An office or small server room with an on-line UPS needs more battery time than the UPS itself can give. It needs a floor-standing external battery cabinet that stands beside the UPS, feeds it when the mains fails, and takes its charge back over the same lead. One installer carries the cabinet in empty and fills it where it will stand. A technician later renews the batteries on site with hand tools.

The UPS works at 192 V DC nominal and stops at 154 V. Its charger is made for sealed lead-acid batteries, floats them at 218 to 221 V and never exceeds 237 V. Its lead ends in a keyed, finger-proof three-pole plug (plus, minus, earth) rated 75 A, with poles at 15.9 mm. That plug must also earth the cabinet. A second, equal cabinet must be able to plug into the first. A person must be able to cut the cabinet's own batteries off from the UPS by hand, under load.

The maker is a sheet-metal enclosure shop. Its press brake can't close a channel whose two legs are both deeper than its width.

| Target | Value |
|---|---|
| Yearly volume | 3,000 |
| Width x height x depth, without plugs | at most 210 x 380 x 600 mm |
| Mass | at most 60 kg loaded, 15 kg empty |
| Stored energy | at least 1.5 kWh |
| Output | at least 3.5 kW for 10 minutes |
| Hand disconnection | both poles, under load |
| Any group of batteries once opened for service | under 60 V DC |
| Live battery terminals to steel | at least 5 mm |
| Openings | none that passes a 12 mm finger |
| Surroundings | indoors, still air, 0 to 40 °C |

The designer's answer:

**What 192 V and 3.5 kW ask for**

Sixteen 12 V batteries in series make 192 V. At the cut-off the string gives 3,500 / 154 = 23 A. With a second cabinet chained on, and 3.5 kW drawn from each, the first one's port passes 46 A.

The common 7 Ah size stores only 16 x 12 x 7 = 1,344 Wh. A 12 Ah size weighs about 3.6 kg, so sixteen weigh 58 kg before there is any case. The 9 Ah size, 151 x 65 x 94 mm and about 2.5 kg, stores 1,728 Wh and weighs 40 kg a set.

At about 20 milliohms each the string has 0.32 ohm, so a dead short draws about 600 A. That figure sizes the protection.

**Sixteen batteries in a narrow case**

Standing all the batteries upright, three abreast, looks compact. With cases 1 mm over size they take 198 of the 208 mm inside the widest permitted cover, which leaves 10 mm for partition and clamps. The terminals would also face up under a shelf, with the middle row out of reach.

Instead, each of two tiers has six batteries lying on their broad sides, two high and three deep, with their terminals towards the open left side. Two more stand upright to the right of a partition. The space above that pair takes a fuse, and the space behind it takes breaker, ports and earth stud. The case comes out 187 mm wide and 336 mm high.

One stack four layers high would need no shelf, but a bottom battery could then come out only after those above it. The shelf lets each tier be emptied alone.

**Carrying 40 kg without the cover**

The cover has to come off for service, so it carries nothing. Weight passes through the 1.5 mm galvanised shelf and partitions and the 1.2 mm end walls to the base and its four feet. The lower partition props the shelf along its length.

The six lying batteries weigh 147 N, centred 48 mm left of the partition. About 68 N of that falls on the shelf's left edge, 103 mm out. Before the clamps are on, that flange spans 470 mm alone and sags about 0.55 mm (5WL³/384EI, I about 800 mm⁴). Three steel straps, 40 x 3 mm, then tie it to the top plate.

**Holding batteries that differ in size**

Each case may be 1 mm over or under. Rubber buffers leave 456.1 mm for a row of three, which at worst measures 456. The straps also clamp: a 12 mm foam pad, squeezed to 8.75, presses each pair of lying batteries against the partition. A 2 mm steel retainer does the same for each upright pair. Foam cushions, 0.6 mm clear of nominal cases, limit how far the batteries can lift.

The lying batteries rest on formed ABS trays, which catch drips and bridge the screws and nuts on the floor. They also raise the lowest live blade 2 mm above the base's side flange.

**Breaking the string into safe blocks**

A fuse at one end of the string would protect the leads but leave 192 V exposed to the technician. Two 32 A fuses within the string, and a service plug between the layers of each tier, part it into blocks of 36, 36, 48, 36 and 36 V. Even at the charger's 237 V limit, four batteries come to 59 V.

Fuses can't switch a load, so both string ends pass through a two-pole 50 A DC breaker, rated 500 V and 6 kA. It trips at once from 350 A, below the 600 A fault. String leads are 6 mm² and port feeds 10 mm². Both ports are in parallel, and an unused one keeps a screwed steel cover because it is live. Each port's earth pole has its own 6 mm² lead to an M6 stud in the base.

**Air in, fingers out**

In ten minutes at 23 A the batteries make 0.32 x 23² = 170 W, or about 100 kJ. Spread over 40 kg at roughly 0.9 kJ/kgK, that is 3 K, so a fan isn't needed. Air enters through the front louvres, 63 holes of 8 mm behind them and the lower bands in the cover. It leaves by the upper bands and the rear slots, with any hydrogen.

**A cover deeper than the brake allows**

One U-shaped sheet would have 315 mm legs on a 187 mm width, which this brake can't close. The right side is therefore a second sheet, joggled inwards by its own thickness and spot-welded along a 12 mm lap.

**Making the pieces at 3,000 a year**

Sheet parts are punched on a turret and, all but the flat straps, bent on the brake, so none needs a press die of its own. Tapped collars drawn from the sheet give an M4 screw at least 3.4 turns. This asks for holes clear of the bends and flanges long enough for the die. Inner parts are galvanised. Cover and end walls are powder coated, with the earth contacts masked.

The volume pays for moulds for the bezel, breaker lid, louvres, trim and feet. They need draft and even walls. Twelve equal louvre tiles use one small mould 36,000 times a year. The trays are thermoformed, and pads, films and label are die-cut.

Batteries, breaker and rail, fuse holders, ports, studs, grommets, terminals and screws are bought.

**Order of assembly**

1. Studs, feet, lower partition and tray go on the base, then the shelf with its own partition and tray, then the top plate.
2. The front wall is screwed on, and the bezel with its tiles, trim and label is fixed from inside.
3. Breaker and fuse holders go on the partitions. The rear panel follows with its ports, and is wired.
4. On site, with the fuses open, batteries slide in from both sides. Retainers, jumpers and straps follow.
5. Service plugs and fuses are closed, the string is tested, and the cover is lowered on.

**Check against the brief**

- **Volume:** the processes suit 3,000 a year, but the shop's hours per cabinet are still to be worked out.
- **Size:** met. It is 188 mm wide over the screw heads, 336 high, and 540 deep from louvre to breaker lever at mid-swing.
- **Mass:** met, at about 52 kg loaded and 12 kg empty.
- **Energy:** met, 1.73 kWh nominal.
- **Charging:** met through the same ports. The float gives each battery 13.6 to 13.8 V.
- **3.5 kW for 10 minutes:** to be tested. It takes 3.8 Ah of the rated 9, but at a high rate.
- **Disconnection:** met on rating, with 50 A and 500 V against 46 A and 237 V. Current flows both ways, so the breaker must be an unpolarised type, which its specification doesn't state yet.
- **Earth and second cabinet:** met by two parallel ports, rated 75 A against 46 A, each earthed to the base. A separate lead with a plug at each end must join the cabinets. The bond through the painted panels is to be tested.
- **Service blocks:** met, 48 V nominal at most and 59 V at the charger's limit.
- **Renewal on site:** met with two cross-head screwdrivers, for M3 and M4, and a 7 mm nut driver, but both sides and the rear of the cabinet must be clear.
- **Terminals to steel:** not yet shown. The tightest place is the base's flange, at 6.3 mm, or about 5.2 with the worst case sizes. A tolerance sum must show that the bends keep within the 0.2 mm left, or the flange must be lowered.
- **Openings:** met. The widest air hole is 8 mm, and the port contacts sit 8 mm deep in 6 mm mouths.
- **0 to 40 °C:** to be tested, above all the temperature of the contacts, and the ten minutes at 0 °C, where the batteries give less.

Some weak spots remain. A short within one tier's six lying batteries, or within the four upright ones, isn't fused, so only insulation, sleeves and cable ties guard against it. That stays open until the sleeved leads pass a chafing test; if they fail, each group needs its own fuse. Every lead of the string has a sleeve over its insulation. That makes it 6.6 mm thick, and the straps leave it 8.75 mm, or 7.75 over a case that is 1 mm too tall. The breaker's 50 A is about twice what the battery receptacles carry without end; the 32 A fuses narrow that gap but don't close it. If one of two chained cabinets is switched off at full load, the other's receptacles pass 46 A. Before release they must be tested at that current until the string is flat; if they overheat, the label must limit a chained pair to 3.5 kW in all, which one cabinet alone carries at 23 A. While the UPS charges, or with a second cabinet chained on, the ports stay live after this breaker is opened, so the technician must unplug too. The cabinet has no handles, and its cover needs clear height above it to lift off.

design.py (build123d, millimetres) builds the pieces and their assembly, and ends with product, the parts list, where each made piece names the folder of its shop programs. Its other words: bodies: what moves as one, the first standing still; joins: how the copies of a body hold; joints: a tree, each at 0 in the pose drawn; holds_by: the pair that keeps a setting, or hand, or load; flexible: thin and springy; order: each copy with the way it comes from, and how far; show: about six seconds of the product at work; yearly: how many are made in a year; spec: the ratings, loads, sizes and flows of such a product; tools: tool points with their payload; harnesses: wires and cables with their ends, holds and runs, cut to length. Part 1 of 2:

FILE: design.py
"""Tower battery cabinet for a UPS: sixteen 12 V 9 Ah batteries in series, two fuses, a DC breaker and two ports."""
from math import cos, radians, tan

from build123d import *


# Case: y = 0 is the seam between bezel and cover, heights are above the floor
WIDTH, HEIGHT, CASE_L, BEZEL_D = 187, 336, 475, 35
FOOT_D, FOOT_H, FOOT_X, FOOT_YS = 25, 21, 73, (50, 420)
FOOT_WALL, FOOT_RECESS = 3, 6  # the recess sits over the base's collar
COVER_T, WALL_T, PAN_T, BEND_R = 1, 1.2, 1.5, 1.2
BEND_SHARE = 0.8  # thicker sheet is bent on this share of its thickness
COLLAR_H = 1.2  # drawn and tapped collars: with the sheet, 3.4 turns of M4 or more, which bear more than a class 4.8 screw
COVER_PLAY = 0.5  # between the cover and the walls and bezel
M3, M4, M4_CLEAR = 3, 4, 4.5
SIDES, TIERS = (-1, 1), (0, 1)
INNER_X = WIDTH / 2 - COVER_T
WALL_X, WALL_TOP = INNER_X - COVER_PLAY, HEIGHT - COVER_T - COVER_PLAY
PANEL_Y = CASE_L - COVER_T  # outer face of the rear panel
FRONT_Y, REAR_Y = WALL_T, PANEL_Y - WALL_T  # inner faces of the two walls

# Cover
VENT_D, VENT_COLUMNS, VENT_ROWS = 4, 47, 15
VENT_PITCH, VENT_ROW_PITCH = 8.15, 4
VENT_Y, VENT_ZS = 243, (108, 248.5)  # middles of the bands
COVER_SCREW_YS, COVER_SCREW_UP = (26, 235, 444), 7
SINK_D, SINK_HOLE = 5, 3.6  # the heads stand a little proud
LIP_W, LIP_TOP, LIP_SCREW_X, LIP_SCREW_ZS = 17, 305, 83, (100, 250)
COVER_L = PANEL_Y - BEND_R
LAP_Z, LAP, JOGGLE_L = HEIGHT - 18, 12, 6  # so deep a U can't close on the brake: the right side is joggled and spot-welded on
JOGGLE = [((WIDTH - COVER_T) / 2 - inset, z) for inset, z in ((0, FOOT_H), (0, LAP_Z - 1 - JOGGLE_L), (COVER_T, LAP_Z - 1), (COVER_T, LAP_Z + LAP))]

# Battery, 12 V 9 Ah with F2 blades of 6.35 x 0.8; each size of its case may be 1 over or under
BATTERY_L, BATTERY_W, BATTERY_H, BATTERY_TERMINAL = 151, 65, 94, 6
BLADE_W, BLADE_T, BLADE_L, BLADE_X, BLADE_PITCH = 6.35, 0.8, 10, -66, 45
BATTERY_GAP = 0.8  # at both ends of each, so that a row of long cases goes in
BATTERY_PITCH = BATTERY_L + BATTERY_GAP

# Left bay of a tier: six batteries lie on a tray, lids outward; padded straps press them to the partition
STRAP_W, STRAP_T, STRAP_SINK_D, STRAP_HOLE = 40, 3, 9, 5
STRAP_X, STRAP_ZS = INNER_X - PAN_T - STRAP_T, (FOOT_H + 10, HEIGHT - 2)  # its lower end stands behind the base's flange
FILM_W, FILM_H, FILM_T, FILM_UP, FILM_BACK = 50, 126, 0.25, 82, 47  # on the straps, and further back on the cover, facing the blades
PAD_W, PAD_T, PAD_SQUEEZED = 40, 12, 8.75
FRONT_BUFFER_T, REAR_BUFFER_T, BUFFER_X = 6, 9.5, -23  # the rear one keeps a lane open for the leads
CUSHION_L, CUSHION_W, CUSHION_T, CUSHION_PLAY = 220, 8, 3, 0.6  # over the batteries, which slide in under it; tall cases dent it
TRAY_SHEET, TRAY_T = 1.5, 1.3  # before and after forming
TRAY_H, TRAY_DRAFT, TRAY_R, BASIN_W, BASIN_L = 13.7, 3, 1.5, 62, 440
LID_X = FILM_T + PAD_SQUEEZED - STRAP_X
PARTITION_X = LID_X + BATTERY_H
TRAY_W, TRAY_L = PARTITION_X + STRAP_X - 1, REAR_Y - FRONT_Y - 1
COLUMN_YS = [(FRONT_Y + FRONT_BUFFER_T + REAR_Y - REAR_BUFFER_T) / 2 + k * BATTERY_PITCH for k in (-1, 0, 1)]
PAD_UP = TRAY_H + BATTERY_W  # pads and buffers bear on both layers
BAY_H = TRAY_H + 2 * BATTERY_W + CUSHION_PLAY + CUSHION_T

# Right bay: two batteries stand upright behind a padded retainer, under the tier's fuse
BAY_X, PAIR_Y = PARTITION_X + PAN_T, 190
SIDE_PAD_L, SIDE_PAD_W, SIDE_PAD_T, SIDE_PAD_SQUEEZED = 260, 15, 8, 5.75
RETAINER_T, RETAINER_H, RETAINER_FOOT, RETAINER_UP, RETAINER_LIP, RETAINER_LIP_L = 2, 45, 18, 73.5, 17, 235
RETAINER_L, RETAINER_D = 2 * BATTERY_PITCH + BATTERY_GAP, BATTERY_W + SIDE_PAD_SQUEEZED
RETAINER_HOLE_X = RETAINER_L / 2 + 12
LIP_UP, LIP_TIP = RETAINER_H / 2 + BEND_SHARE * RETAINER_T, RETAINER_D + RETAINER_T - RETAINER_LIP  # its lip's underside and edge
HOLDER_L, HOLDER_W, HOLDER_EAR, HOLDER_HOLE_X, HOLDER_UP = 96, 27, 3, 56, 131

# Two-pole breaker to DIN 43880 on an IEC 60715 hat rail 35 x 7.5
POLE, BREAKER_H, NOSE_H, SHOULDER_D, NOSE_D, BREAKER_X, BREAKER_Z = 17.8, 85, 45, 44, 60, 50, 250
DIN_W, DIN_H, DIN_T, DIN_TROUGH, DIN_L, DIN_SLOT_PITCH = 35, 7.5, 1, 27, 50, 25
DIN_FACE_Y = PANEL_Y + 4 - SHOULDER_D  # the shoulders stand in the hatch, where a driver reaches the terminal screws
MOUTH_D, MOUTH_DEPTH = 24, 4  # the terminals' mouths, from the rail's face
LEVER_R, LEVER_W, LEVER_SWING, LEVER_PIVOT = 6, 30, 40, NOSE_D - 3
HATCH_W, HATCH_H, WINDOW_W, WINDOW_H = 40, 100, 2 * POLE + 0.6, 46  # the breaker tilts off its rail and comes out through the hatch
LID_W, LID_H, LID_D, LID_WALL, LID_R, LID_BOSS, LID_SCREW_UP = 52, 130, 7, 2, 3, 8, 57
BRACKET_T, BRACKET_W, BRACKET_H, BRACKET_FOOT, BRACKET_TIE_X = 2, 66, 36, 24, 73
BRACKET_Y = DIN_FACE_Y - DIN_H

# Ports: three finger-proof 75 A poles at 15.9 (plus, minus, earth from the top) in a flanged frame, each under a screwed cover
PORT_PITCH, PORT_W, PORT_H, PORT_OUT, PORT_IN = 15.9, 51, 19, 18, 30
PORT_MOUTH, CONTACT_SUNK = 6, 8
PORT_FLANGE_T, PORT_SCREW_X, PORT_XS, PORT_Z, PORT_PLAY = 3, 32, (34, 63), 94, 0.6
GUARD_L, GUARD_W, GUARD_D, GUARD_FOOT, GUARD_HOLE_X = 78, 25, PORT_OUT + 0.5, 14, 48

# Base, shelf, top plate, partitions and walls
BASE_H, PAN_H, WALL_FLANGE, PAN_SCREW_UP, PAN_SCREW_X = 20, 13.5, 14, 8.5, 70
PAN_ZS = [FOOT_H + k * (PAN_T + BAY_H) for k in range(3)]
FLOOR_ZS = [PAN_ZS[tier] + PAN_T for tier in TIERS]
BASE = ((-INNER_X, INNER_X), BASE_H, (-PAN_SCREW_X, PAN_SCREW_X))  # a pan's sides, its height, and its screws in the walls
SHELF = ((-STRAP_X, STRAP_X), PAN_H, (-PAN_SCREW_X, PAN_SCREW_X))
TOP_PLATE = ((-STRAP_X, BAY_X + 12), PAN_H, (-PAN_SCREW_X, PARTITION_X))
PAN_SIDE_YS = (FRONT_Y + PAN_T + BEND_R, REAR_Y - PAN_T - BEND_R)  # the side flanges run right into the corners
PARTITION_YS, PARTITION_FLANGE, PARTITION_SCREW_X = (6, 446), 16, PARTITION_X - 8.5  # the leads pass behind it
EAR_H, EAR_SCREW_PITCH = 36, 20
TAB_L, TAB_YS = 20, (50, 235, 420)  # tabs on its top edge, over the studs of its foot
SLOT_L, SLOT_W = TAB_L + 1, PAN_T + 0.5
BRIDGE_L, BRIDGE_W, BRIDGE_H, BRIDGES = 22, 4, 4, ((425, 36), (425, 116), (320, HOLDER_UP), (372, 122))  # for cable ties
FRONT_FLANGE_ZS = [(FOOT_H + BASE_H + 1, LIP_TOP)]
REAR_FLANGE_ZS = [(84, 120), (150, 202), (232, 268)]  # notched where the leads turn in
INLET_D, INLET_PITCH, INLET_COLUMNS, INLET_ROWS, INLET_ZS = 8, 12, 7, 3, (64, 142, 210)
OUTLET_L, OUTLET_W, OUTLET_PITCH, OUTLET_ROWS, OUTLET_XS, OUTLET_ZS = 24, 3, 7, 3, (-60, -30, 0), (159, 308)
GROMMET_HOLE, GROMMET_D, GROMMET_FLANGE, FEED_BORE, LEAD_BORE = 16, 20, 2, 12, 6  # the bores stretch over a terminal, and grip the lead
GROMMETS = ((42, 441), (66, 441), (66, 398), (42, 382))  # plus and minus feed, minus lead, tier link

# M6 earth stud, with a ring terminal for each port between two nuts; painted panels are earthed by their screws, on masked seats
STUD_D, STUD_L, STUD_X, STUD_Y, NUT_H = 6, 20, 48.5, 380, 6
LUG_T, LUG_L, LUG_TUBE, LUG_TURNS = 1.7, 18, 5.5, (205, 155)

# Bezel
MID_Z = (FOOT_H + HEIGHT) / 2
SKIN, DRAFT, SKIRT_DRAFT, EDGE_R = 2.5, 1, 3, 2
FACET_D, FACE_W = 10, 175
TILE_X, TILE_Z, TILE_COLUMNS, TILE_ROWS, GRILLE_Z = 48, 53, 3, 4, 137
SEAM, TILE_SUNK, TILE_D, GRILLE_CHAMFER = 0.5, 1.5, 3, 1.3
SEAT_D = BEZEL_D - TILE_SUNK - TILE_D
BAR_W, BAR_D = 2.3, 10  # the lattice behind the tiles
LABEL_W, LABEL_H, LABEL_R, LABEL_T, LABEL_Z = 89, 77, 3.5, 0.5, 288
TRIM_X, TRIM_W, TRIM_T, GROOVE_D = 79.3, 3.8, 2.4, 2
TRIM_HOOKS, TRIM_HOOK_PITCH = 4, 90
BOSS_D, BOSS_PILOT, BOSS_GRIP, BOSS_RIB, BOSS_CLEAR = 7, 2.8, 13, 1.6, 3.9
BOSSES = [(s * x, z) for s in SIDES for x, z in ((TILE_X, GRILLE_Z - TILE_Z), (36, 300))]
HOOK_W, HOOK_T, HOOK_BARB, HOOK_LEAD, HOOK_PLAY = 6, 1.2, 0.8, 2.5, 0.2

# Louvre tile
FRAME_SIDE, FRAME_END = 1.5, 2.2
SLATS, SLAT_PITCH, SLAT_T, SLAT_TILT, SLAT_END_R = 9, 5.7, 1.6, 35, 3
SLAT_ROOT, SLAT_NOSE, SLAT_RISE = -1.5, 2, 0.6  # root and nose from the frame's face; the row stands above the middle
RIB_X, RIB_T = 11, 1.2
OPENING_W, OPENING_H = TILE_X - SEAM - 2 * FRAME_SIDE, TILE_Z - SEAM - 2 * FRAME_END
SLAT_YS = [SLAT_RISE + ((SLATS - 1) / 2 - i) * SLAT_PITCH for i in range(SLATS)]

UP, DOWN = (Align.CENTER, Align.CENTER, Align.MIN), (Align.CENTER, Align.CENTER, Align.MAX)
X, Y, Z = Vector(1, 0, 0), Vector(0, 1, 0), Vector(0, 0, 1)


def facing(way, *points):
    """A place at each point, with its z axis along way."""
    return [Plane(point, z_dir=way).location for point in points]


def grid(columns, rows, pitch_u, pitch_v, u=0, v=0):
    return [(u + (i - (columns - 1) / 2) * pitch_u, v + (j - (rows - 1) / 2) * pitch_v) for i in range(columns) for j in range(rows)]


def bend_radius(t):
    return max(BEND_R, BEND_SHARE * t)


def folded(t, way, start, end, *corners):
    """Sheet t thick, bent at the corners of its middle line, from start to end along way."""
    plane = {"x": Plane.YZ.offset(start), "y": Plane.XZ.offset(-end), "z": Plane.XY.offset(start)}[way]
    with BuildPart() as strip:
        with BuildSketch(plane):
            with BuildLine():
                FilletPolyline(*corners, radius=bend_radius(t) + t / 2)
            trace(line_width=t)
        extrude(amount=end - start)
    return strip.part


def collars(places, d, t):
    """Tapped collars, drawn up out of the face that the places lie on."""
    with Locations(*places):
        Cylinder((d + t) / 2, COLLAR_H, align=UP)
        Cylinder(d / 2, 2 * t + 0.2, mode=Mode.SUBTRACT)


def holes(places, d):
    with Locations(*places):
        Cylinder(d / 2, 2 * RETAINER_T + 0.2, mode=Mode.SUBTRACT)


def bridged(sheet, t, planes):
    """The sheet with a tie bridge at each plane, which stands on the sheet's middle: x along the bridge, y the way it rises."""
    with BuildPart() as piece:
        add(sheet)
        for face, mode in ((t / 2, Mode.ADD), (-t / 2, Mode.SUBTRACT)):
            with BuildSketch(*planes), Locations((0, face)):
                Trapezoid(BRIDGE_L + 2 * face * tan(radians(45 / 2)), BRIDGE_H, 45, align=UP[1:])
            extrude(amount=BRIDGE_W / 2, both=True, mode=mode)
    return piece.part


def hat(t, length, width, depth, foot, hole_x):
    """A hat of that length and depth inside; its feet lie on z = 0."""
    m, x, tip = t / 2, (length + t) / 2, length / 2 + t + foot
    with BuildPart() as piece:
        add(folded(t, "y", -width / 2, width / 2, (-tip, m), (-x, m), (-x, depth + m), (x, depth + m), (x, m), (tip, m)))
        holes([(s * hole_x, 0) for s in SIDES], M4_CLEAR)
    return piece.part


def blank(w, h, t, r=1):
    """A die-cut rectangle with round corners."""
    with BuildPart() as piece:
        with BuildSketch():
            RectangleRounded(w, h, r)
        extrude(amount=t)
    return piece.part


# Where the screws stand, as (x, y, z) on the outer face of the sheet, and the openings, as (x, z)
def cover_screws(side):
    return [(side * WIDTH / 2, y, FOOT_H + COVER_SCREW_UP) for y in COVER_SCREW_YS]


def ear_screws(y, floor=0):
    return [(PARTITION_SCREW_X, y, floor + PAD_UP + s * EAR_SCREW_PITCH / 2) for s in SIDES]


def wall_screws(y):
    pans = [(x, y, z + PAN_SCREW_UP) for z, (_, _, xs) in zip(PAN_ZS, (BASE, SHELF, TOP_PLATE)) for x in xs]
    return pans + [at for floor in FLOOR_ZS for at in ear_screws(y, floor)]


def bay_studs(half, up):
    return [(PAIR_Y + s * half, up) for s in SIDES]


FEET = [(s * FOOT_X, y, 0) for y in FOOT_YS for s in SIDES]
LIP_SCREWS = [(s * LIP_SCREW_X, CASE_L, z) for s in SIDES for z in LIP_SCREW_ZS]
FRONT_SCREWS, REAR_SCREWS = wall_screws(0), wall_screws(PANEL_Y)
LID_SCREWS = [(BREAKER_X, PANEL_Y, BREAKER_Z + s * LID_SCREW_UP) for s in SIDES]
PORT_SCREWS, GUARD_SCREWS = ([(x, PANEL_Y, PORT_Z + s * half) for x in PORT_XS for s in SIDES] for half in (PORT_SCREW_X, GUARD_HOLE_X))
STRAP_SCREWS = [(-STRAP_X - STRAP_T, 0, z + PAN_SCREW_UP) for z in PAN_ZS[1:]]
INLETS = [at for z in INLET_ZS for at in grid(INLET_COLUMNS, INLET_ROWS, INLET_PITCH, INLET_PITCH, 0, z)]
OUTLETS = [at for x in OUTLET_XS for z in OUTLET_ZS for at in grid(1, OUTLET_ROWS, 0, OUTLET_PITCH, x, z)]

# Self-clinching studs, whose flush heads leave the batteries a flat wall and roof: (x, y) in a pan, (y, z) in a partition
FLOOR_STUDS = [(PARTITION_SCREW_X, y) for y in TAB_YS]
RETAINER_STUDS, HOLDER_STUDS = bay_studs(RETAINER_HOLE_X, RETAINER_UP), bay_studs(HOLDER_HOLE_X, HOLDER_UP)
BRACKET_STUDS = grid(1, 2, 0, EAR_SCREW_PITCH, BRACKET_Y - 15, BREAKER_Z - FLOOR_ZS[1])


def cover_sheet(sheet, side):
    """Gives one side of the cover its rear lip, screw holes and vent bands."""
    x, rear = side * (WIDTH - COVER_T) / 2, CASE_L - COVER_T / 2
    bands = [Plane.YZ.offset(x - COVER_T / 2).location * Pos(VENT_Y, z) for z in VENT_ZS]
    field = (VENT_COLUMNS * VENT_PITCH, (VENT_ROWS + 1) * VENT_ROW_PITCH)
    with BuildPart() as cover:
        add(sheet)
        add(folded(COVER_T, "z", FOOT_H, LIP_TOP, (x, COVER_L - 1), (x, rear), (side * (WIDTH / 2 - LIP_W), rear)))
        holes(facing(Y, *LIP_SCREWS), M4_CLEAR)
        with Locations(facing(side * X, *cover_screws(side))):
            CounterSinkHole(SINK_HOLE / 2, SINK_D / 2, 2 * COVER_T, 90)
        with Locations(bands):
            Box(*field, COVER_T, align=UP, mode=Mode.SUBTRACT)
    vents = [Wire.make_circle(VENT_D / 2, Plane((*at, 0))) for odd in (0, 1)  # each band is one pierced face, in staggered rows
             for at in grid(VENT_COLUMNS - odd, (VENT_ROWS + 1) // 2 - odd, VENT_PITCH, 2 * VENT_ROW_PITCH)]
    band = Solid.extrude(Face(Rectangle(*field).wire(), vents), Z * COVER_T)
    return cover.part + [place * band for place in bands]


def make_cover():
    """Left side and top, turned down on the right over the lap."""
    x, top = (WIDTH - COVER_T) / 2, HEIGHT - COVER_T / 2
    return cover_sheet(folded(COVER_T, "y", COVER_PLAY, COVER_L, (-x, FOOT_H), (-x, top), (x, top), (x, LAP_Z)), -1)


def make_cover_side():
    return cover_sheet(folded(COVER_T, "y", COVER_PLAY, COVER_L, *JOGGLE), 1)


def make_pan(sides, height, screw_xs):
    """What base, shelf and top plate share; z = 0 is the underside."""
    (left, right), m, corner = sides, PAN_T / 2, PAN_T + BEND_R
    with BuildPart() as pan:
        add(folded(PAN_T, "y", *PAN_SIDE_YS, (left + m, height), (left + m, m), (right - m, m), (right - m, height)))
        add(folded(PAN_T, "x", left + corner, right - corner, (FRONT_Y + m, PAN_H), (FRONT_Y + m, m), (REAR_Y - m, m), (REAR_Y - m, PAN_H)))
        for way, y in ((Y, FRONT_Y + PAN_T), (-Y, REAR_Y - PAN_T)):
            collars(facing(way, *[(x, y, PAN_SCREW_UP) for x in screw_xs]), M4, PAN_T)
    return pan.part


def make_base():
    with BuildPart() as base:
        add(make_pan(*BASE))
        collars(facing(-Z, *FEET), M4, PAN_T)
        for s in SIDES:
            collars(facing(-s * X, *[(s * (INNER_X - PAN_T), y, COVER_SCREW_UP) for y in COVER_SCREW_YS]), M3, PAN_T)
        holes([(STUD_X, STUD_Y)], STUD_D)
        holes(FLOOR_STUDS, M4)
    return base.part


def make_roof(pan):
    """A pan over a bay: it lies on the partition, whose tabs it takes, and the straps screw to its left flange."""
    with BuildPart() as roof:
        add(make_pan(*pan))
        collars(facing(X, *[(PAN_T - STRAP_X, y, PAN_SCREW_UP) for y in COLUMN_YS]), M4, PAN_T)
        with Locations([(PARTITION_X + PAN_T / 2, y) for y in TAB_YS]):
            Box(SLOT_W, SLOT_L, PAN_T, align=UP, mode=Mode.SUBTRACT)
    return roof.part


def make_shelf():
    with BuildPart() as shelf:
        add(make_roof(SHELF))
        holes(GROMMETS, GROMMET_HOLE)
        holes(FLOOR_STUDS, M4)
    return shelf.part


def make_top_plate():
    return make_roof(TOP_PLATE)


def make_partition():
    """The wall between a tier's bays, which carries the pan above; an ear at each end screws to the walls. z = 0 is the floor."""
    m, x, tip = PAN_T / 2, PARTITION_X + PAN_T / 2, PARTITION_X - PARTITION_FLANGE
    with BuildPart() as wall:
        add(folded(PAN_T, "y", *PARTITION_YS, (x, BAY_H), (x, m), (tip, m)))
        add(folded(PAN_T, "z", PAD_UP - EAR_H / 2, PAD_UP + EAR_H / 2, (tip, FRONT_Y + m), (x, FRONT_Y + m), (x, REAR_Y - m), (tip, REAR_Y - m)))
        with Locations([(x, y, BAY_H) for y in TAB_YS]):
            Box(PAN_T, TAB_L, PAN_T, align=UP)
        collars(facing(Y, *ear_screws(FRONT_Y + PAN_T)) + facing(-Y, *ear_screws(REAR_Y - PAN_T)), M4, PAN_T)
        holes(FLOOR_STUDS, M4_CLEAR)
        holes(facing(X, *[(x, y, z) for y, z in RETAINER_STUDS + HOLDER_STUDS + BRACKET_STUDS]), M4)
    return bridged(wall.part, PAN_T, [Plane((x, y, z), x_dir=Y, z_dir=-Z) for y, z in BRIDGES])


def make_wall(outside, tip, flange_zs):
    """An end wall with its outer face at y = outside, and top and side flanges that end at y = tip."""
    y = outside + (WALL_T if tip > outside else -WALL_T) / 2
    x, top, flat_x = WALL_X - WALL_T / 2, WALL_TOP - WALL_T / 2, WALL_X - WALL_T - BEND_R
    with BuildPart() as wall:
        for zs in flange_zs:
            add(folded(WALL_T, "z", *zs, (-x, tip), (-x, y), (x, y), (x, tip)))
        add(folded(WALL_T, "x", -flat_x, flat_x, (y, FOOT_H), (y, top), (tip, top)))
    return wall.part


def make_front_wall():
    with BuildPart() as wall:
        add(make_wall(0, WALL_FLANGE, FRONT_FLANGE_ZS))
        holes(facing(Y, *FRONT_SCREWS), M4_CLEAR)
        holes(facing(Y, *[(x, 0, z) for x, z in BOSSES]), BOSS_CLEAR)
        with BuildSketch(Plane.XZ), Locations(INLETS):
            Circle(INLET_D / 2)
        extrude(amount=-WALL_T, mode=Mode.SUBTRACT)
    return wall.part


def make_rear_panel():
    with BuildPart() as panel:
        add(make_wall(PANEL_Y, PANEL_Y - WALL_FLANGE, REAR_FLANGE_ZS))
        holes(facing(Y, *REAR_SCREWS), M4_CLEAR)
        collars(facing(-Y, *[(x, REAR_Y, z) for x, _, z in LIP_SCREWS + LID_SCREWS + PORT_SCREWS + GUARD_SCREWS]), M4, WALL_T)
        with BuildSketch(Plane.XZ.offset(-PANEL_Y)):
            with Locations((BREAKER_X, BREAKER_Z)):
                Rectangle(HATCH_W, HATCH_H)
            with Locations([(x, PORT_Z) for x in PORT_XS]):
                Rectangle(PORT_H + PORT_PLAY, PORT_W + PORT_PLAY)
            with Locations(OUTLETS):
                SlotOverall(OUTLET_L, OUTLET_W)
        extrude(amount=WALL_T, mode=Mode.SUBTRACT)
    return panel.part


def make_strap():
    """Holds one column of batteries on both tiers, and ties shelf and top plate together; y = 0 is its middle."""
    with BuildPart() as strap:
        with Locations((-STRAP_X - STRAP_T / 2, 0, STRAP_ZS[0])):
            Box(STRAP_T, STRAP_W, STRAP_ZS[1] - STRAP_ZS[0], align=UP)
        with Locations(facing(-X, *STRAP_SCREWS)):
            CounterSinkHole(STRAP_HOLE / 2, STRAP_SINK_D / 2, STRAP_T, 90)
    return strap.part


def make_retainer():
    """A hat round the upright pair, with a lip over their lids that ends clear of the blades."""
    web, lip = RETAINER_D + RETAINER_T / 2, LIP_UP + RETAINER_T / 2
    with BuildPart() as retainer:
        add(hat(RETAINER_T, RETAINER_L, RETAINER_H, RETAINER_D, RETAINER_FOOT, RETAINER_HOLE_X))
        add(folded(RETAINER_T, "x", -RETAINER_LIP_L / 2, RETAINER_LIP_L / 2, (0, web), (lip, web), (lip, LIP_TIP)))
    return retainer.part


def make_port_cover():
    return hat(WALL_T, GUARD_L, GUARD_W, GUARD_D, GUARD_FOOT, GUARD_HOLE_X)


def make_breaker_bracket():
    """An angle on the upper partition; z = 0 is the shelf's floor."""
    x, y, z = BAY_X + BRACKET_T / 2, BRACKET_Y - BRACKET_T / 2, BREAKER_Z - FLOOR_ZS[1]
    with BuildPart() as bracket:
        add(folded(BRACKET_T, "z", z - BRACKET_H / 2, z + BRACKET_H / 2, (x, BRACKET_Y - BRACKET_FOOT), (x, y), (BAY_X + BRACKET_W, y)))
        collars(facing(-Y, *[(BREAKER_X + s * DIN_SLOT_PITCH / 2, BRACKET_Y - BRACKET_T, z) for s in SIDES]), M4, BRACKET_T)
        holes(facing(X, *[(x, *at) for at in BRACKET_STUDS]), M4_CLEAR)
    return bridged(bracket.part, BRACKET_T, [Plane((BRACKET_TIE_X, y, z), x_dir=Z, z_dir=X)])


def lid_block(inset):
    with BuildPart() as block:
        with BuildSketch():
            RectangleRounded(LID_W - 2 * inset, LID_H - 2 * inset, LID_R + 1 - inset)
        extrude(amount=LID_D - inset, taper=2 * DRAFT)
        fillet(block.edges().group_by(Axis.Z)[-1], LID_R - inset)
    return block.part


def make_breaker_lid():
    """Shuts the hatch over the breaker's terminals; its rim lies on z = 0."""
    with BuildPart() as lid:
        add(lid_block(0))
        add(lid_block(LID_WALL), mode=Mode.SUBTRACT)
        with BuildSketch(Plane.XY.offset(LID_D)), GridLocations(0, 2 * LID_SCREW_UP, 1, 2):
            Circle(LID_BOSS / 2)
        extrude(amount=-LID_D, taper=DRAFT)
        with BuildSketch(Plane.XY.offset(LID_D)):
            Rectangle(WINDOW_W, WINDOW_H)
            with GridLocations(0, 2 * LID_SCREW_UP, 1, 2):
                Circle(M4_CLEAR / 2)
        extrude(amount=-LID_D, taper=-DRAFT, mode=Mode.SUBTRACT)
    return lid.part


def bezel_block(inset):
    """The faceted body, inset from its outside; x across, y up, z forward from the rim."""
    lean, front, half = tan(radians(SKIRT_DRAFT)), BEZEL_D - inset, (HEIGHT - FOOT_H) / 2 - inset
    plan = [(WIDTH / 2 - inset, 0), (WIDTH / 2 - inset - lean * (BEZEL_D - FACET_D), BEZEL_D - FACET_D - inset / 4), (FACE_W / 2 - 0.6 * inset, front)]
    with BuildPart() as block:
        with BuildSketch(Plane.XZ):
            Polygon(*plan, *[(-x, z) for x, z in plan[::-1]], align=None)
        extrude(amount=HEIGHT, both=True)
        with BuildSketch(Plane.YZ):
            Trapezoid(2 * half, front, 90 - SKIRT_DRAFT, align=UP[1:])
        extrude(amount=WIDTH, both=True, mode=Mode.INTERSECT)
        fillet([e for e in block.edges() if e.center().Z > front - 0.1 or (e.center().Z > 0.1 and abs(e.center().Y) > 1)], EDGE_R if not inset else EDGE_R / 2)
    return block.part


def bezel_skin():
    """The solid bezel with all that is sunk into its front."""
    front, width, height = Plane.XY.offset(BEZEL_D), TILE_COLUMNS * TILE_X + SEAM, TILE_ROWS * TILE_Z + SEAM
    with BuildPart() as skin:
        add(bezel_block(0))
        for rim, depth, taper in ((0, BEZEL_D - SEAT_D, DRAFT), (GRILLE_CHAMFER, GRILLE_CHAMFER + 0.1, 45)):
            with BuildSketch(front), Locations((0, GRILLE_Z - MID_Z)):
                Rectangle(width + 2 * rim, height + 2 * rim)
            extrude(amount=-depth, taper=taper, mode=Mode.SUBTRACT)
        with BuildSketch(front), Locations((0, LABEL_Z - MID_Z)):
            RectangleRounded(LABEL_W + SEAM, LABEL_H + SEAM, LABEL_R + SEAM / 2)
        extrude(amount=-LABEL_T - 0.1, mode=Mode.SUBTRACT)
        with BuildSketch(Plane.XZ), Locations([(s * TRIM_X, BEZEL_D) for s in SIDES]):  # grooves with eased edges
            Rectangle(TRIM_W + 0.3, 2 * GROOVE_D)
            Trapezoid(TRIM_W + 1.4, 1, 45, rotation=180, align=UP[1:])
        extrude(amount=HEIGHT, both=True, mode=Mode.SUBTRACT)
        with Locations([(x, z - MID_Z, BOSS_GRIP) for x, z in BOSSES]):  # the bosses are cored from the front, under tiles and label
            Cone(2, 2 + BEZEL_D * tan(radians(DRAFT)), BEZEL_D, align=UP, mode=Mode.SUBTRACT)
    return skin.part


def make_bezel():
    inner, back, slope = BEZEL_D - SKIN, SEAT_D - BAR_D, tan(radians(DRAFT))
    catch = TRIM_X + (HOOK_T + HOOK_PLAY) / 2
    with BuildPart() as room:
        add(bezel_block(SKIN))
        with BuildSketch(Plane.XY.offset(BEZEL_D)), Locations((0, GRILLE_Z - MID_Z)):  # backs the grille's pocket
            Rectangle(TILE_COLUMNS * TILE_X + 2 * SKIN, TILE_ROWS * TILE_Z + 2 * SKIN)
        extrude(amount=back - BEZEL_D, taper=DRAFT, mode=Mode.SUBTRACT)
        with BuildSketch(Plane.XZ), Locations([(s * TRIM_X, BEZEL_D) for s in SIDES]):  # backs the grooves
            Trapezoid(TRIM_W + 2 * SKIN, GROOVE_D + SKIN, 90 - SKIRT_DRAFT, rotation=180, align=UP[1:])
        extrude(amount=HEIGHT, both=True, mode=Mode.SUBTRACT)
        with BuildSketch(Plane.XY.offset(back)), Locations(grid(2 * TILE_COLUMNS, TILE_ROWS, TILE_X / 2, TILE_Z, 0, GRILLE_Z - MID_Z)):
            Rectangle(TILE_X / 2 - BAR_W + 2 * BAR_D * slope, TILE_Z - BAR_W + 2 * BAR_D * slope)
        extrude(amount=BAR_D, taper=DRAFT)
        with BuildSketch(Plane.XY.offset(BEZEL_D - GROOVE_D)), Locations(grid(2, TRIM_HOOKS, 2 * (catch + 0.8), TRIM_HOOK_PITCH)):  # ribs that the trim's hooks catch on
            Rectangle(1.6, 2 * HOOK_W)
        extrude(amount=-BAR_D, taper=DRAFT, mode=Mode.SUBTRACT)
        with BuildSketch(Plane.XY.offset(BEZEL_D - GROOVE_D)), Locations(grid(2, TRIM_HOOKS, 2 * (catch - 1.1), TRIM_HOOK_PITCH)):
            Rectangle(2.2, HOOK_W + 1)
        extrude(amount=-SKIN)
        with BuildSketch(Plane.XY.offset(inner)):  # ribs tie each boss to the nearer end, for a hand that lifts by the bezel
            for x, z in BOSSES:
                with Locations((x, z - MID_Z)):
                    Rectangle(BOSS_RIB, MID_Z, align=(Align.CENTER, Align.MIN if z > MID_Z else Align.MAX))
        extrude(amount=-inner, taper=DRAFT / 2, mode=Mode.SUBTRACT)
        with Locations([(x, z - MID_Z) for x, z in BOSSES]):
            Cone(BOSS_D / 2, BOSS_D / 2 + inner * slope, inner, align=UP, mode=Mode.SUBTRACT)
            Cone(BOSS_PILOT / 2, BOSS_PILOT / 2 - BOSS_GRIP * slope / 2, BOSS_GRIP, align=UP)
    with BuildPart() as bezel:
        add(bezel_skin())
        add(room.part, mode=Mode.SUBTRACT)
    return bezel.part


def hook_outline(face, root):
    """A snap hook that hangs from z = root; its barb stands out beyond face."""
    catch = root - BAR_D - HOOK_PLAY
    tip = catch - HOOK_LEAD
    back = face - HOOK_T + (root - tip) * tan(radians(DRAFT))
    return [(face - HOOK_T, root), (back, tip), (face - 0.2, tip), (face + HOOK_BARB, catch - 0.5), (face + HOOK_BARB, catch), (face, catch), (face, root)]


def slat_line():
    """The zigzag through the slats, from the root of each to its nose, closed behind the frame."""
    rise = (SLAT_NOSE - SLAT_ROOT) * tan(radians(SLAT_TILT)) + SLAT_T / 2 / cos(radians(SLAT_TILT))
    teeth = [p for y in SLAT_YS for p in ((y + rise, SLAT_ROOT), (y - SLAT_T / 2, SLAT_NOSE))]
    return [(teeth[0][0], -TILE_D), *teeth, (-OPENING_H / 2, SLAT_ROOT), (-OPENING_H / 2, -TILE_D)]


def slat_room(start):
    """The tile's opening from z = start, with the round ends that the slats have in front of it."""
    with BuildPart() as room:
        with BuildSketch(Plane.XZ) as plan:
            with Locations((0, start)):
                Rectangle(OPENING_W, SLAT_END_R - start, align=UP[1:])
            fillet(plan.vertices().group_by(Axis.Y)[-1], SLAT_END_R)
        extrude(amount=(TILE_Z - SEAM) / 2, both=True)
    return room.part


def make_louvre():
    """The origin is the middle of the frame's face."""
    with BuildPart() as slats:
        with BuildSketch(Plane.YZ):
            for y in SLAT_YS:
                SlotCenterPoint((y + TILE_D * tan(radians(SLAT_TILT)), SLAT_NOSE - TILE_D), (y, SLAT_NOSE), SLAT_T)
        extrude(amount=TILE_X, both=True)
        add(slat_room(SLAT_ROOT), mode=Mode.INTERSECT)
    with BuildPart() as ribs:
        with BuildSketch(Plane.XY.offset(SLAT_NOSE)), Locations([(s * RIB_X, 0) for s in SIDES]):
            Rectangle(RIB_T, OPENING_H + FRAME_END)
        extrude(amount=-SLAT_NOSE - TILE_D, taper=DRAFT)
        with BuildSketch(Plane.YZ):
            Polygon(*slat_line(), align=None)
        extrude(amount=TILE_X, both=True, mode=Mode.INTERSECT)
    with BuildPart() as hooks:
        with BuildSketch([Plane.YZ.offset(s * TILE_X / 4) for s in SIDES]):
            Polygon(*hook_outline(OPENING_H / 2 + HOOK_T, -TILE_D), align=None)
        extrude(amount=HOOK_W / 2, both=True)
        mirror(about=Plane.XZ)
    with BuildPart() as tile:
        with BuildSketch():
            Rectangle(TILE_X - SEAM, TILE_Z - SEAM)
            Rectangle(OPENING_W, OPENING_H, mode=Mode.SUBTRACT)
        extrude(amount=-TILE_D)
        add([slats.part, ribs.part, hooks.part])
    return tile.part


def make_trim_strip():
    """The origin is the middle of its back."""
    length = HEIGHT - FOOT_H - 2 * (BEZEL_D - GROOVE_D) * tan(radians(SKIRT_DRAFT))
    with BuildPart() as strip:
        Box(TRIM_W, length, TRIM_T, align=UP)
        fillet(strip.edges().group_by(Axis.Z)[-1], 1.4)
        with BuildSketch([Plane.XZ.offset(y) for _, y in grid(1, TRIM_HOOKS, 0, TRIM_HOOK_PITCH)]):
            Polygon(*hook_outline(HOOK_T / 2, 0), align=None)
        extrude(amount=HOOK_W / 2, both=True)
    return strip.part


def make_label():
    return blank(LABEL_W, LABEL_H, LABEL_T, LABEL_R)


def make_foot():
    """A cup whose screw clamps its floor to the base; the origin is the middle of its top."""
    lean, bore = tan(radians(DRAFT)), FOOT_D / 2 - FOOT_WALL
    with BuildPart() as foot:
        with BuildSketch(Plane.XZ) as section:
            Polygon((0, -FOOT_WALL), (0, 0), (FOOT_D / 2, 0), (FOOT_D / 2 - FOOT_H * lean, -FOOT_H),
                    (bore + (FOOT_H - FOOT_WALL) * lean, -FOOT_H), (bore, -FOOT_WALL), align=None)
            fillet([v for v in section.vertices() if v.X > 1 and v.Y < -1], 0.8)
        revolve(axis=Axis.Z)
        CounterBoreHole(M4_CLEAR / 2, FOOT_RECESS / 2, COLLAR_H + 0.3)
    return foot.part


def tray_dish(grow):
    """The tray's basin under a flat rim, grown outward from its inside."""
    floor, rim, lean = TRAY_T - grow, TRAY_H - grow, tan(radians(TRAY_DRAFT))
    more = 2 * ((rim - TRAY_T) * lean + grow / cos(radians(TRAY_DRAFT)))
    with BuildPart() as dish:
        with BuildSketch(Plane.XY.offset(rim)):
            RectangleRounded(BASIN_W + more, BASIN_L + more, 8 + grow)
        extrude(amount=floor - rim, taper=TRAY_DRAFT)
        with Locations((0, 0, rim)):
            Box(TRAY_W + 40, TRAY_L + 40, 10, align=UP)
        round_edges = [e for e in dish.edges() if abs(e.center().X) < TRAY_W / 2 and abs(e.center().Y) < TRAY_L / 2]
        fillet([e for e in round_edges if abs(e.center().Z - floor) < 0.01], TRAY_R + grow)
        round_edges = [e for e in dish.edges() if abs(e.center().X) < TRAY_W / 2 and abs(e.center().Y) < TRAY_L / 2]
        fillet([e for e in round_edges if abs(e.center().Z - rim) < 0.01], TRAY_R + TRAY_T - grow)
    return dish.part


def make_tray():
    """The batteries lie on its rim, which lifts their lowest blades above the pan's flange."""
    with BuildPart() as tray:
        add(tray_dish(TRAY_T))
        add(tray_dish(0), mode=Mode.SUBTRACT)
        Box(TRAY_W, TRAY_L, TRAY_H, align=UP, mode=Mode.INTERSECT)
    return tray.part


def make_pad():
    return blank(PAD_W, PAD_W, PAD_T)


def make_side_pad():
    return blank(SIDE_PAD_L, SIDE_PAD_W, SIDE_PAD_T)


def make_cushion():
    return blank(CUSHION_W, CUSHION_L, CUSHION_T)


def make_front_buffer():
    return blank(PAD_W, PAD_W, FRONT_BUFFER_T)


def make_rear_buffer():
    return blank(PAD_W, PAD_W, REAR_BUFFER_T)


def make_insulating_sheet():
    return blank(FILM_W, FILM_H, FILM_T)


# Bought parts
def make_battery():
    """Upright, with the origin in the middle of its lid; plus is the blade at -y."""
    with BuildPart() as battery:
        Box(BATTERY_L, BATTERY_W, BATTERY_H, align=DOWN)
        fillet(battery.edges(), 1.5)
        with Locations([(BLADE_X, s * BLADE_PITCH / 2) for s in SIDES]):
            Box(BLADE_T, BLADE_W, BATTERY_TERMINAL, align=(Align.MIN, Align.CENTER, Align.MIN))
            with Locations((0, 0, BATTERY_TERMINAL)):
                Box(BLADE_L, BLADE_W, BLADE_T, align=(Align.MIN, Align.CENTER, Align.MAX))
    return battery.part


def make_breaker():
    """The origin is the middle of the rail's face."""
    with BuildPart() as breaker:
        with Locations((0, 0, -5.5)):
            Box(2 * POLE, BREAKER_H, SHOULDER_D + 5.5, align=UP)
        Box(2 * POLE, NOSE_H, NOSE_D, align=UP)
        Box(2 * POLE, DIN_W - 3, 5.5, align=DOWN, mode=Mode.SUBTRACT)
        Box(2 * POLE, DIN_W + 0.2, DIN_T + 0.2, align=DOWN, mode=Mode.SUBTRACT)
        with Locations([(x, y, MOUTH_D) for x, y in grid(2, 2, POLE, BREAKER_H)]):
            Box(12, 2 * MOUTH_DEPTH, 12, mode=Mode.SUBTRACT)
        with Locations([(x, y, SHOULDER_D) for x, y in grid(2, 2, POLE, BREAKER_H - 18)]):
            Hole(3.5, 6)  # over the terminal screws
        with Locations((0, 0, LEVER_PIVOT)):
            Cylinder(LEVER_R + 0.1, LEVER_W + 0.2, rotation=(0, 90, 0), mode=Mode.SUBTRACT)
    return breaker.part


def make_breaker_lever():
    with BuildPart() as lever:
        Cylinder(LEVER_R, LEVER_W, rotation=(0, 90, 0))
        Box(LEVER_W, 4, 2 * LEVER_R + 1, align=UP)
        fillet(lever.edges().filter_by(Axis.X).group_by(Axis.Z)[-1], 1.5)
    return lever.part


def make_din_rail():
    """IEC 60715 hat rail; the origin is the middle of its face."""
    with BuildPart() as rail:
        Box(DIN_L, DIN_W, DIN_T, align=DOWN)
        Box(DIN_L, DIN_TROUGH, DIN_H, align=DOWN)
        Box(DIN_L, DIN_TROUGH - 2 * DIN_T, DIN_H - DIN_T, align=DOWN, mode=Mode.SUBTRACT)
        with BuildSketch(), GridLocations(DIN_SLOT_PITCH, 0, 2, 1):
            SlotOverall(15, 5.3)
        extrude(amount=-DIN_H, mode=Mode.SUBTRACT)
    return rail.part


def make_fuse_holder():
    """The origin is the middle of its back."""
    with BuildPart() as holder:
        Box(2 * HOLDER_HOLE_X + 14, HOLDER_W, HOLDER_EAR, align=UP)
        with GridLocations(2 * HOLDER_HOLE_X, 0, 2, 1):
            Hole(M4_CLEAR / 2)
        Box(HOLDER_L, HOLDER_W, SHOULDER_D, align=UP)
        Box(NOSE_H, HOLDER_W, NOSE_D, align=UP)
        with Locations([(s * HOLDER_L / 2, 0, MOUTH_D) for s in SIDES]):
            Box(2 * MOUTH_DEPTH, 12, 12, mode=Mode.SUBTRACT)
    return holder.part


def make_dc_port():
    """The origin is the middle of the flange's seat."""
    with BuildPart() as port:
        with BuildSketch(Plane.XY.offset(-PORT_IN)):
            RectangleRounded(PORT_W, PORT_H, 1)
        extrude(amount=PORT_IN + PORT_OUT)
        add(blank(2 * PORT_SCREW_X + 12, PORT_H + 6, PORT_FLANGE_T, 3))
        with GridLocations(2 * PORT_SCREW_X, 0, 2, 1):
            Hole(M4_CLEAR / 2)
        with GridLocations(PORT_PITCH, 0, 3, 1):
            with Locations((0, 0, PORT_OUT)):
                Box(PORT_PITCH - 4, PORT_MOUTH, CONTACT_SUNK + 12, align=DOWN, mode=Mode.SUBTRACT)
                with Locations((0, PORT_MOUTH / 4, -CONTACT_SUNK)):
                    Box(8, PORT_MOUTH / 2, 12, align=DOWN)  # the contact's tongue
            with Locations((0, 0, -PORT_IN)):
                Cylinder(4.5, MOUTH_DEPTH, align=UP, mode=Mode.SUBTRACT)
    return port.part


def make_grommet(bore):
    with BuildPart() as grommet:
        with Locations((0, 0, GROMMET_FLANGE / 2), (0, 0, -PAN_T - GROMMET_FLANGE / 2)):
            Cylinder(GROMMET_D / 2, GROMMET_FLANGE)
        fillet(grommet.edges().filter_by(GeomType.CIRCLE), 0.8)
        Cylinder(GROMMET_HOLE / 2, PAN_T, align=DOWN)
        Hole(bore / 2)
    return grommet.part


def cross_recess(top, span, depth):
    with BuildSketch(Plane.XY.offset(top)) as cross:
        Rectangle(span, span / 4)
        Rectangle(span / 4, span)
    return extrude(cross.sketch, amount=-depth, mode=Mode.PRIVATE)


def make_pan_screw(d, length, head_d, head_h):
    with BuildPart() as screw:
        Cylinder(head_d / 2, head_h, align=UP)
        fillet(screw.edges().group_by(Axis.Z)[-1], 0.55 * head_h)
        Cylinder(d / 2, length, align=DOWN)
        add(cross_recess(head_h, d, 0.6 * head_h), mode=Mode.SUBTRACT)
    return screw.part


def make_sunk_screw(d, length, head_d, cone_d, sink_d):
    """ISO 7046; the origin is where its cone is as wide as the countersink."""
    top, rim, neck = ((across - sink_d) / 2 for across in (cone_d, head_d, d))
    with BuildPart() as screw:
        with BuildSketch(Plane.XZ):
            Polygon((0, top), (head_d / 2, top), (head_d / 2, rim), (d / 2, neck), (d / 2, top - length), (0, top - length), align=None)
        revolve(axis=Axis.Z)
        add(cross_recess(top, d, 0.4 * d), mode=Mode.SUBTRACT)
    return screw.part


def make_washer():
    with BuildPart() as washer:
        Cylinder(4.5, 0.8, align=UP)
        Hole(2.15)
    return washer.part


def make_stud(d, length):
    with BuildPart() as stud:
        Cylinder(d / 2, length, align=UP)
    return stud.part


def make_flange_nut(d, flats, height, flange_d, edge):
    with BuildPart() as nut:
        with BuildSketch():
            RegularPolygon(flats / 2, 6, major_radius=False)
        extrude(amount=height)
        Cylinder(flange_d / 2, edge, align=UP)
        Hole(d / 2)
    return nut.part


def make_earth_lug():
    with BuildPart() as lug:
        Cylinder(5, LUG_T, align=UP)
        Box(LUG_TUBE, LUG_L, LUG_T, align=(Align.CENTER, Align.MAX, Align.MIN))
        Hole(3.2)
        with Locations(facing(Y, (0, -LUG_L, LUG_TUBE / 2))):
            Cylinder(LUG_TUBE / 2 - 0.1, 8, align=UP)
    return lug.part


def battery_places(floor):
    """A tier's batteries in their order from the breaker: upper layer forward, lower layer back, then the upright pair."""
    lying = [Plane((LID_X, y, floor + PAD_UP + layer * BATTERY_W / 2), x_dir=-Y, z_dir=-X) for layer in (1, -1) for y in COLUMN_YS[::-layer]]
    upright = [Plane((BAY_X + BATTERY_W / 2, PAIR_Y + s * BATTERY_PITCH / 2, floor + BATTERY_H), x_dir=-s * Y, z_dir=Z) for s in SIDES]
    return lying + upright

BATTERIES = [place for floor in FLOOR_ZS for place in battery_places(floor)]
LUG_PLACES = [Pos(STUD_X, STUD_Y, FLOOR_ZS[0] + NUT_H + LUG_T * (1 - port)) * Rot(0, 0, turn) for port, turn in enumerate(LUG_TURNS)]

if __name__ == "__main__":
    front, rear, right = Pos(0, 0, MID_Z) * Rot(90, 0, 0), Rot(0, 0, 180) * Rot(90, 0, 0), Plane.YZ.location
    on_rail = Pos(BREAKER_X, DIN_FACE_Y, BREAKER_Z) * rear
    ports = [Pos(x, PANEL_Y, PORT_Z) * rear * Rot(0, 0, 90) for x in PORT_XS]
    stacks = [(y, z) for y in COLUMN_YS for z in FLOOR_ZS]
    cushions = [(BUFFER_X, COLUMN_YS[1] + s * (CUSHION_L / 2 + 1), z) for z in PAN_ZS[1:] for s in SIDES]
    cushions += [(BAY_X + LIP_TIP + CUSHION_W / 2, PAIR_Y, z + RETAINER_UP + LIP_UP) for z in FLOOR_ZS]
    floor_studs = [Pos(x, y, z) for z in FLOOR_ZS for x, y in FLOOR_STUDS]
    retainer_studs, holder_studs, bracket_studs = ([Pos(BAY_X, y, floor + z) * right for floor in floors for y, z in studs]
                                                   for studs, floors in ((RETAINER_STUDS, FLOOR_ZS), (HOLDER_STUDS, FLOOR_ZS), (BRACKET_STUDS, FLOOR_ZS[1:])))
    louvre, trim, foot, tray, partition = make_louvre(), make_trim_strip(), make_foot(), make_tray(), make_partition()
    strap, retainer, pad, side_pad, film = make_strap(), make_retainer(), make_pad(), make_side_pad(), make_insulating_sheet()
    front_buffer, rear_buffer, cushion, port_cover = make_front_buffer(), make_rear_buffer(), make_cushion(), make_port_cover()
    battery, holder, port, washer, lug = make_battery(), make_fuse_holder(), make_dc_port(), make_washer(), make_earth_lug()
    feed_grommet, lead_grommet = make_grommet(FEED_BORE), make_grommet(LEAD_BORE)
    m4x5, m4x6, m4x10 = (make_pan_screw(M4, length, 8, 3.1) for length in (5, 6, 10))
    tapping, m3x6, m4x12 = make_pan_screw(3.5, 13, 6.6, 2.9), make_sunk_screw(M3, 6, 5.5, 6.3, SINK_D), make_sunk_screw(M4, 12, 8.4, 9.4, STRAP_SINK_D)
    stud, nut, earth_nut = make_stud(M4, 12), make_flange_nut(M4, 7, 4.6, 10, 0.8), make_flange_nut(STUD_D, 10, NUT_H, 14.2, 1.1)
    assembly = Compound(children=[
        Pos(0, 0, FOOT_H) * make_base(),  # Base-1
        *[Pos(x, y, FOOT_H) * foot for x, y, _ in FEET],  # Foot
        *[Pos(x, y, FOOT_H - FOOT_WALL) * Rot(180, 0, 0) * washer for x, y, _ in FEET],  # Foot washer
        *[Pos(x, y, FOOT_H - FOOT_WALL - 0.8) * Rot(180, 0, 0) * m4x5 for x, y, _ in FEET],  # Foot screw
        Pos(STUD_X, STUD_Y, FOOT_H) * make_stud(STUD_D, STUD_L),  # Earth stud-1
        *[Pos(STUD_X, STUD_Y, FLOOR_ZS[0] + z) * earth_nut for z in (0, NUT_H + 2 * LUG_T)],  # Earth nut
        *[place * lug for place in LUG_PLACES],  # Earth lug
        Pos(0, 0, PAN_ZS[1]) * make_shelf(),  # Shelf-1
        *[Pos(x, y, FLOOR_ZS[1]) * feed_grommet for x, y in GROMMETS[:2]],  # Feed grommet
        *[Pos(x, y, FLOOR_ZS[1]) * lead_grommet for x, y in GROMMETS[2:]],  # Lead grommet
        Pos(0, 0, PAN_ZS[2]) * make_top_plate(),  # Top plate-1
        *[Pos(0, 0, z) * partition for z in FLOOR_ZS],  # Partition
        *[place * Pos(0, 0, -PAN_T) * stud for place in floor_studs],  # Floor stud
        *[place * Pos(0, 0, PAN_T) * nut for place in floor_studs],  # Floor nut
        *[place * Pos(0, 0, -PAN_T) * stud for place in retainer_studs + holder_studs + bracket_studs],  # Partition stud
        Pos() * make_front_wall(),  # Front wall-1
        Pos() * make_rear_panel(),  # Rear panel-1
        *[place * m4x5 for place in facing(-Y, *FRONT_SCREWS)],  # Front screw
        *[place * m4x5 for place in facing(Y, *REAR_SCREWS)],  # Rear screw
        front * make_bezel(),  # Bezel-1
        *[front * Pos(x, z - MID_Z, BEZEL_D - TILE_SUNK) * louvre for x, z in grid(TILE_COLUMNS, TILE_ROWS, TILE_X, TILE_Z, 0, GRILLE_Z)],  # Louvre
        *[front * Rot(0, 0, turn) * Pos(TRIM_X, 0, BEZEL_D - GROOVE_D) * trim for turn in (180, 0)],  # Trim strip
        front * Pos(0, LABEL_Z - MID_Z, BEZEL_D - LABEL_T - 0.1) * make_label(),  # Label-1
        *[place * tapping for place in facing(Y, *[(x, FRONT_Y, z) for x, z in BOSSES])],  # Bezel screw
        Pos(0, 0, FLOOR_ZS[1]) * make_breaker_bracket(),  # Breaker bracket-1
        *[place * Pos(0, 0, BRACKET_T) * nut for place in bracket_studs],  # Bracket nut
        on_rail * make_din_rail(),  # DIN rail-1
        *[on_rail * Pos(s * DIN_SLOT_PITCH / 2, 0, DIN_T - DIN_H) * m4x5 for s in SIDES],  # Rail screw
        on_rail * make_breaker(),  # Breaker-1
        on_rail * Pos(0, 0, LEVER_PIVOT) * Rot(LEVER_SWING, 0, 0) * make_breaker_lever(),  # Breaker lever-1
        Pos(BREAKER_X, PANEL_Y, BREAKER_Z) * rear * make_breaker_lid(),  # Breaker lid-1
        *[Pos(0, LID_D, 0) * place * m4x10 for place in facing(Y, *LID_SCREWS)],  # Lid screw
        *[Pos(BAY_X, PAIR_Y, z + HOLDER_UP) * right * holder for z in FLOOR_ZS],  # Fuse holder
        *[place * Pos(0, 0, HOLDER_EAR) * nut for place in holder_studs],  # Holder nut
        *[place * port for place in ports],  # DC port
        *[Pos(0, PORT_FLANGE_T, 0) * place * m4x6 for place in facing(Y, *PORT_SCREWS)],  # Port screw
        *[place * port_cover for place in ports],  # Port cover
        *[Pos(0, WALL_T, 0) * place * m4x5 for place in facing(Y, *GUARD_SCREWS)],  # Port cover screw
        *[Pos((PARTITION_X - STRAP_X) / 2, PANEL_Y / 2, z) * tray for z in FLOOR_ZS],  # Tray
        *[Pos(BUFFER_X, FRONT_Y, z + PAD_UP) * Rot(-90, 0, 0) * front_buffer for z in FLOOR_ZS],  # Front buffer
        *[Pos(BUFFER_X, REAR_Y, z + PAD_UP) * Rot(90, 0, 0) * rear_buffer for z in FLOOR_ZS],  # Rear buffer
        *[place.location * battery for place in BATTERIES],  # Battery
        *[Pos(0, y, 0) * strap for y in COLUMN_YS],  # Strap
        *[Pos(0, y, 0) * place * m4x12 for y in COLUMN_YS for place in facing(-X, *STRAP_SCREWS)],  # Strap screw
        *[Pos(-x, y + back, z + FILM_UP) * right * film for x, back in ((STRAP_X, 0), (INNER_X, FILM_BACK)) for y, z in stacks],  # Insulating sheet
        *[Pos(FILM_T - STRAP_X, y, z + PAD_UP) * right * pad for y, z in stacks],  # Pad
        *[Pos(BAY_X, PAIR_Y, z + RETAINER_UP) * right * retainer for z in FLOOR_ZS],  # Retainer
        *[Pos(BAY_X + RETAINER_D - SIDE_PAD_T, PAIR_Y, z + RETAINER_UP + (SIDE_PAD_W - RETAINER_H) / 2) * right * side_pad for z in FLOOR_ZS],  # Side pad
        *[Pos(x, y, z - CUSHION_T) * cushion for x, y, z in cushions],  # Cushion
        *[place * Pos(0, 0, RETAINER_T) * nut for place in retainer_studs],  # Retainer nut
        Pos() * make_cover(),  # Cover-1
        Pos() * make_cover_side(),  # Cover side-1
        *[place * m3x6 for s in SIDES for place in facing(s * X, *cover_screws(s))],  # Cover screw
        *[place * m4x5 for place in facing(Y, *LIP_SCREWS)],  # Lip screw
    ])


def copies(piece, *numbers):
    return [f"{piece}-{n}" for n in numbers]


def every(piece, count, lot=0):
    """The first count copies of a piece, or a later lot of as many."""
    return copies(piece, *range(lot * count + 1, (lot + 1) * count + 1))


def put(names, way, travel=30):
    return {"put": names, "from": way, "travel": travel}


def group(name, first, *steps):
    return {"group": name, "steps": [{"put": [first]}, *steps]}


GROMMET_COPIES = every("Feed grommet", 2) + every("Lead grommet", 2)
PARTITION_STUDS = [copies("Partition stud", 1, 2, 5, 6), copies("Partition stud", 3, 4, 7, 8, 9, 10)]


def bay_steps(tier):
    n = tier + 1
    return [group(f"partition {n}", f"Partition-{n}", put(PARTITION_STUDS[tier], -X)), put([f"@partition {n}"], Z), put(every("Floor nut", 3, tier), Z), put([f"Tray-{n}"], Z)]


def battery_steps(tier):
    """The lying batteries slide in from the left, the middle one of each layer last; the upright pair is set in from the right."""
    n, steps = tier + 1, []
    for k, aside in ((4, 1), (6, -1), (5, 0), (3, 1), (1, -1), (2, 0)):
        steps.append({"put": [f"Battery-{8 * tier + k}"], "path": [Z * (BASE_H - TRAY_H if k > 3 else CUSHION_PLAY / 2) + Y * 20 * aside, X * -120]})
    return [*steps, *[{"put": [f"Battery-{8 * tier + k}"], "path": [Z * BASE_H, X * 90]} for k in (7, 8)],
            group(f"retainer {n}", f"Retainer-{n}", put([f"Side pad-{n}"], -X), put([f"Cushion-{n + 4}"], -X)), put([f"@retainer {n}"], X, 90), put(every("Retainer nut", 2, tier), X, 90)]


def strap_steps(column):
    """Its end is dropped behind the base's flange, then it is swung up against the batteries and screwed home."""
    n, heel = column + 1, {"at": [-STRAP_X - STRAP_T, 0, FOOT_H + BASE_H], "axis": -Y, "angle": 4}
    return [group(f"strap {n}", f"Strap-{n}", put(every("Insulating sheet", 2, column), X), put(every("Pad", 2, column), X)),
            {"put": [f"@strap {n}"], "turn": heel, "path": [Z * BASE_H - X, X * -30]}, put(every("Strap screw", 2, column), -X)]


# Wiring. Minus: breaker, six lying batteries, fuse, two upright; then the upper tier the other way round, to plus.
# With both service plugs and both fuses open, no block is over 48 V.
AMPS, LEAD_R = 50, 3.3
LANE_X, LANE_Y = LID_X - 5, REAR_Y - 5  # leads run along the lids, and cross behind the rear batteries
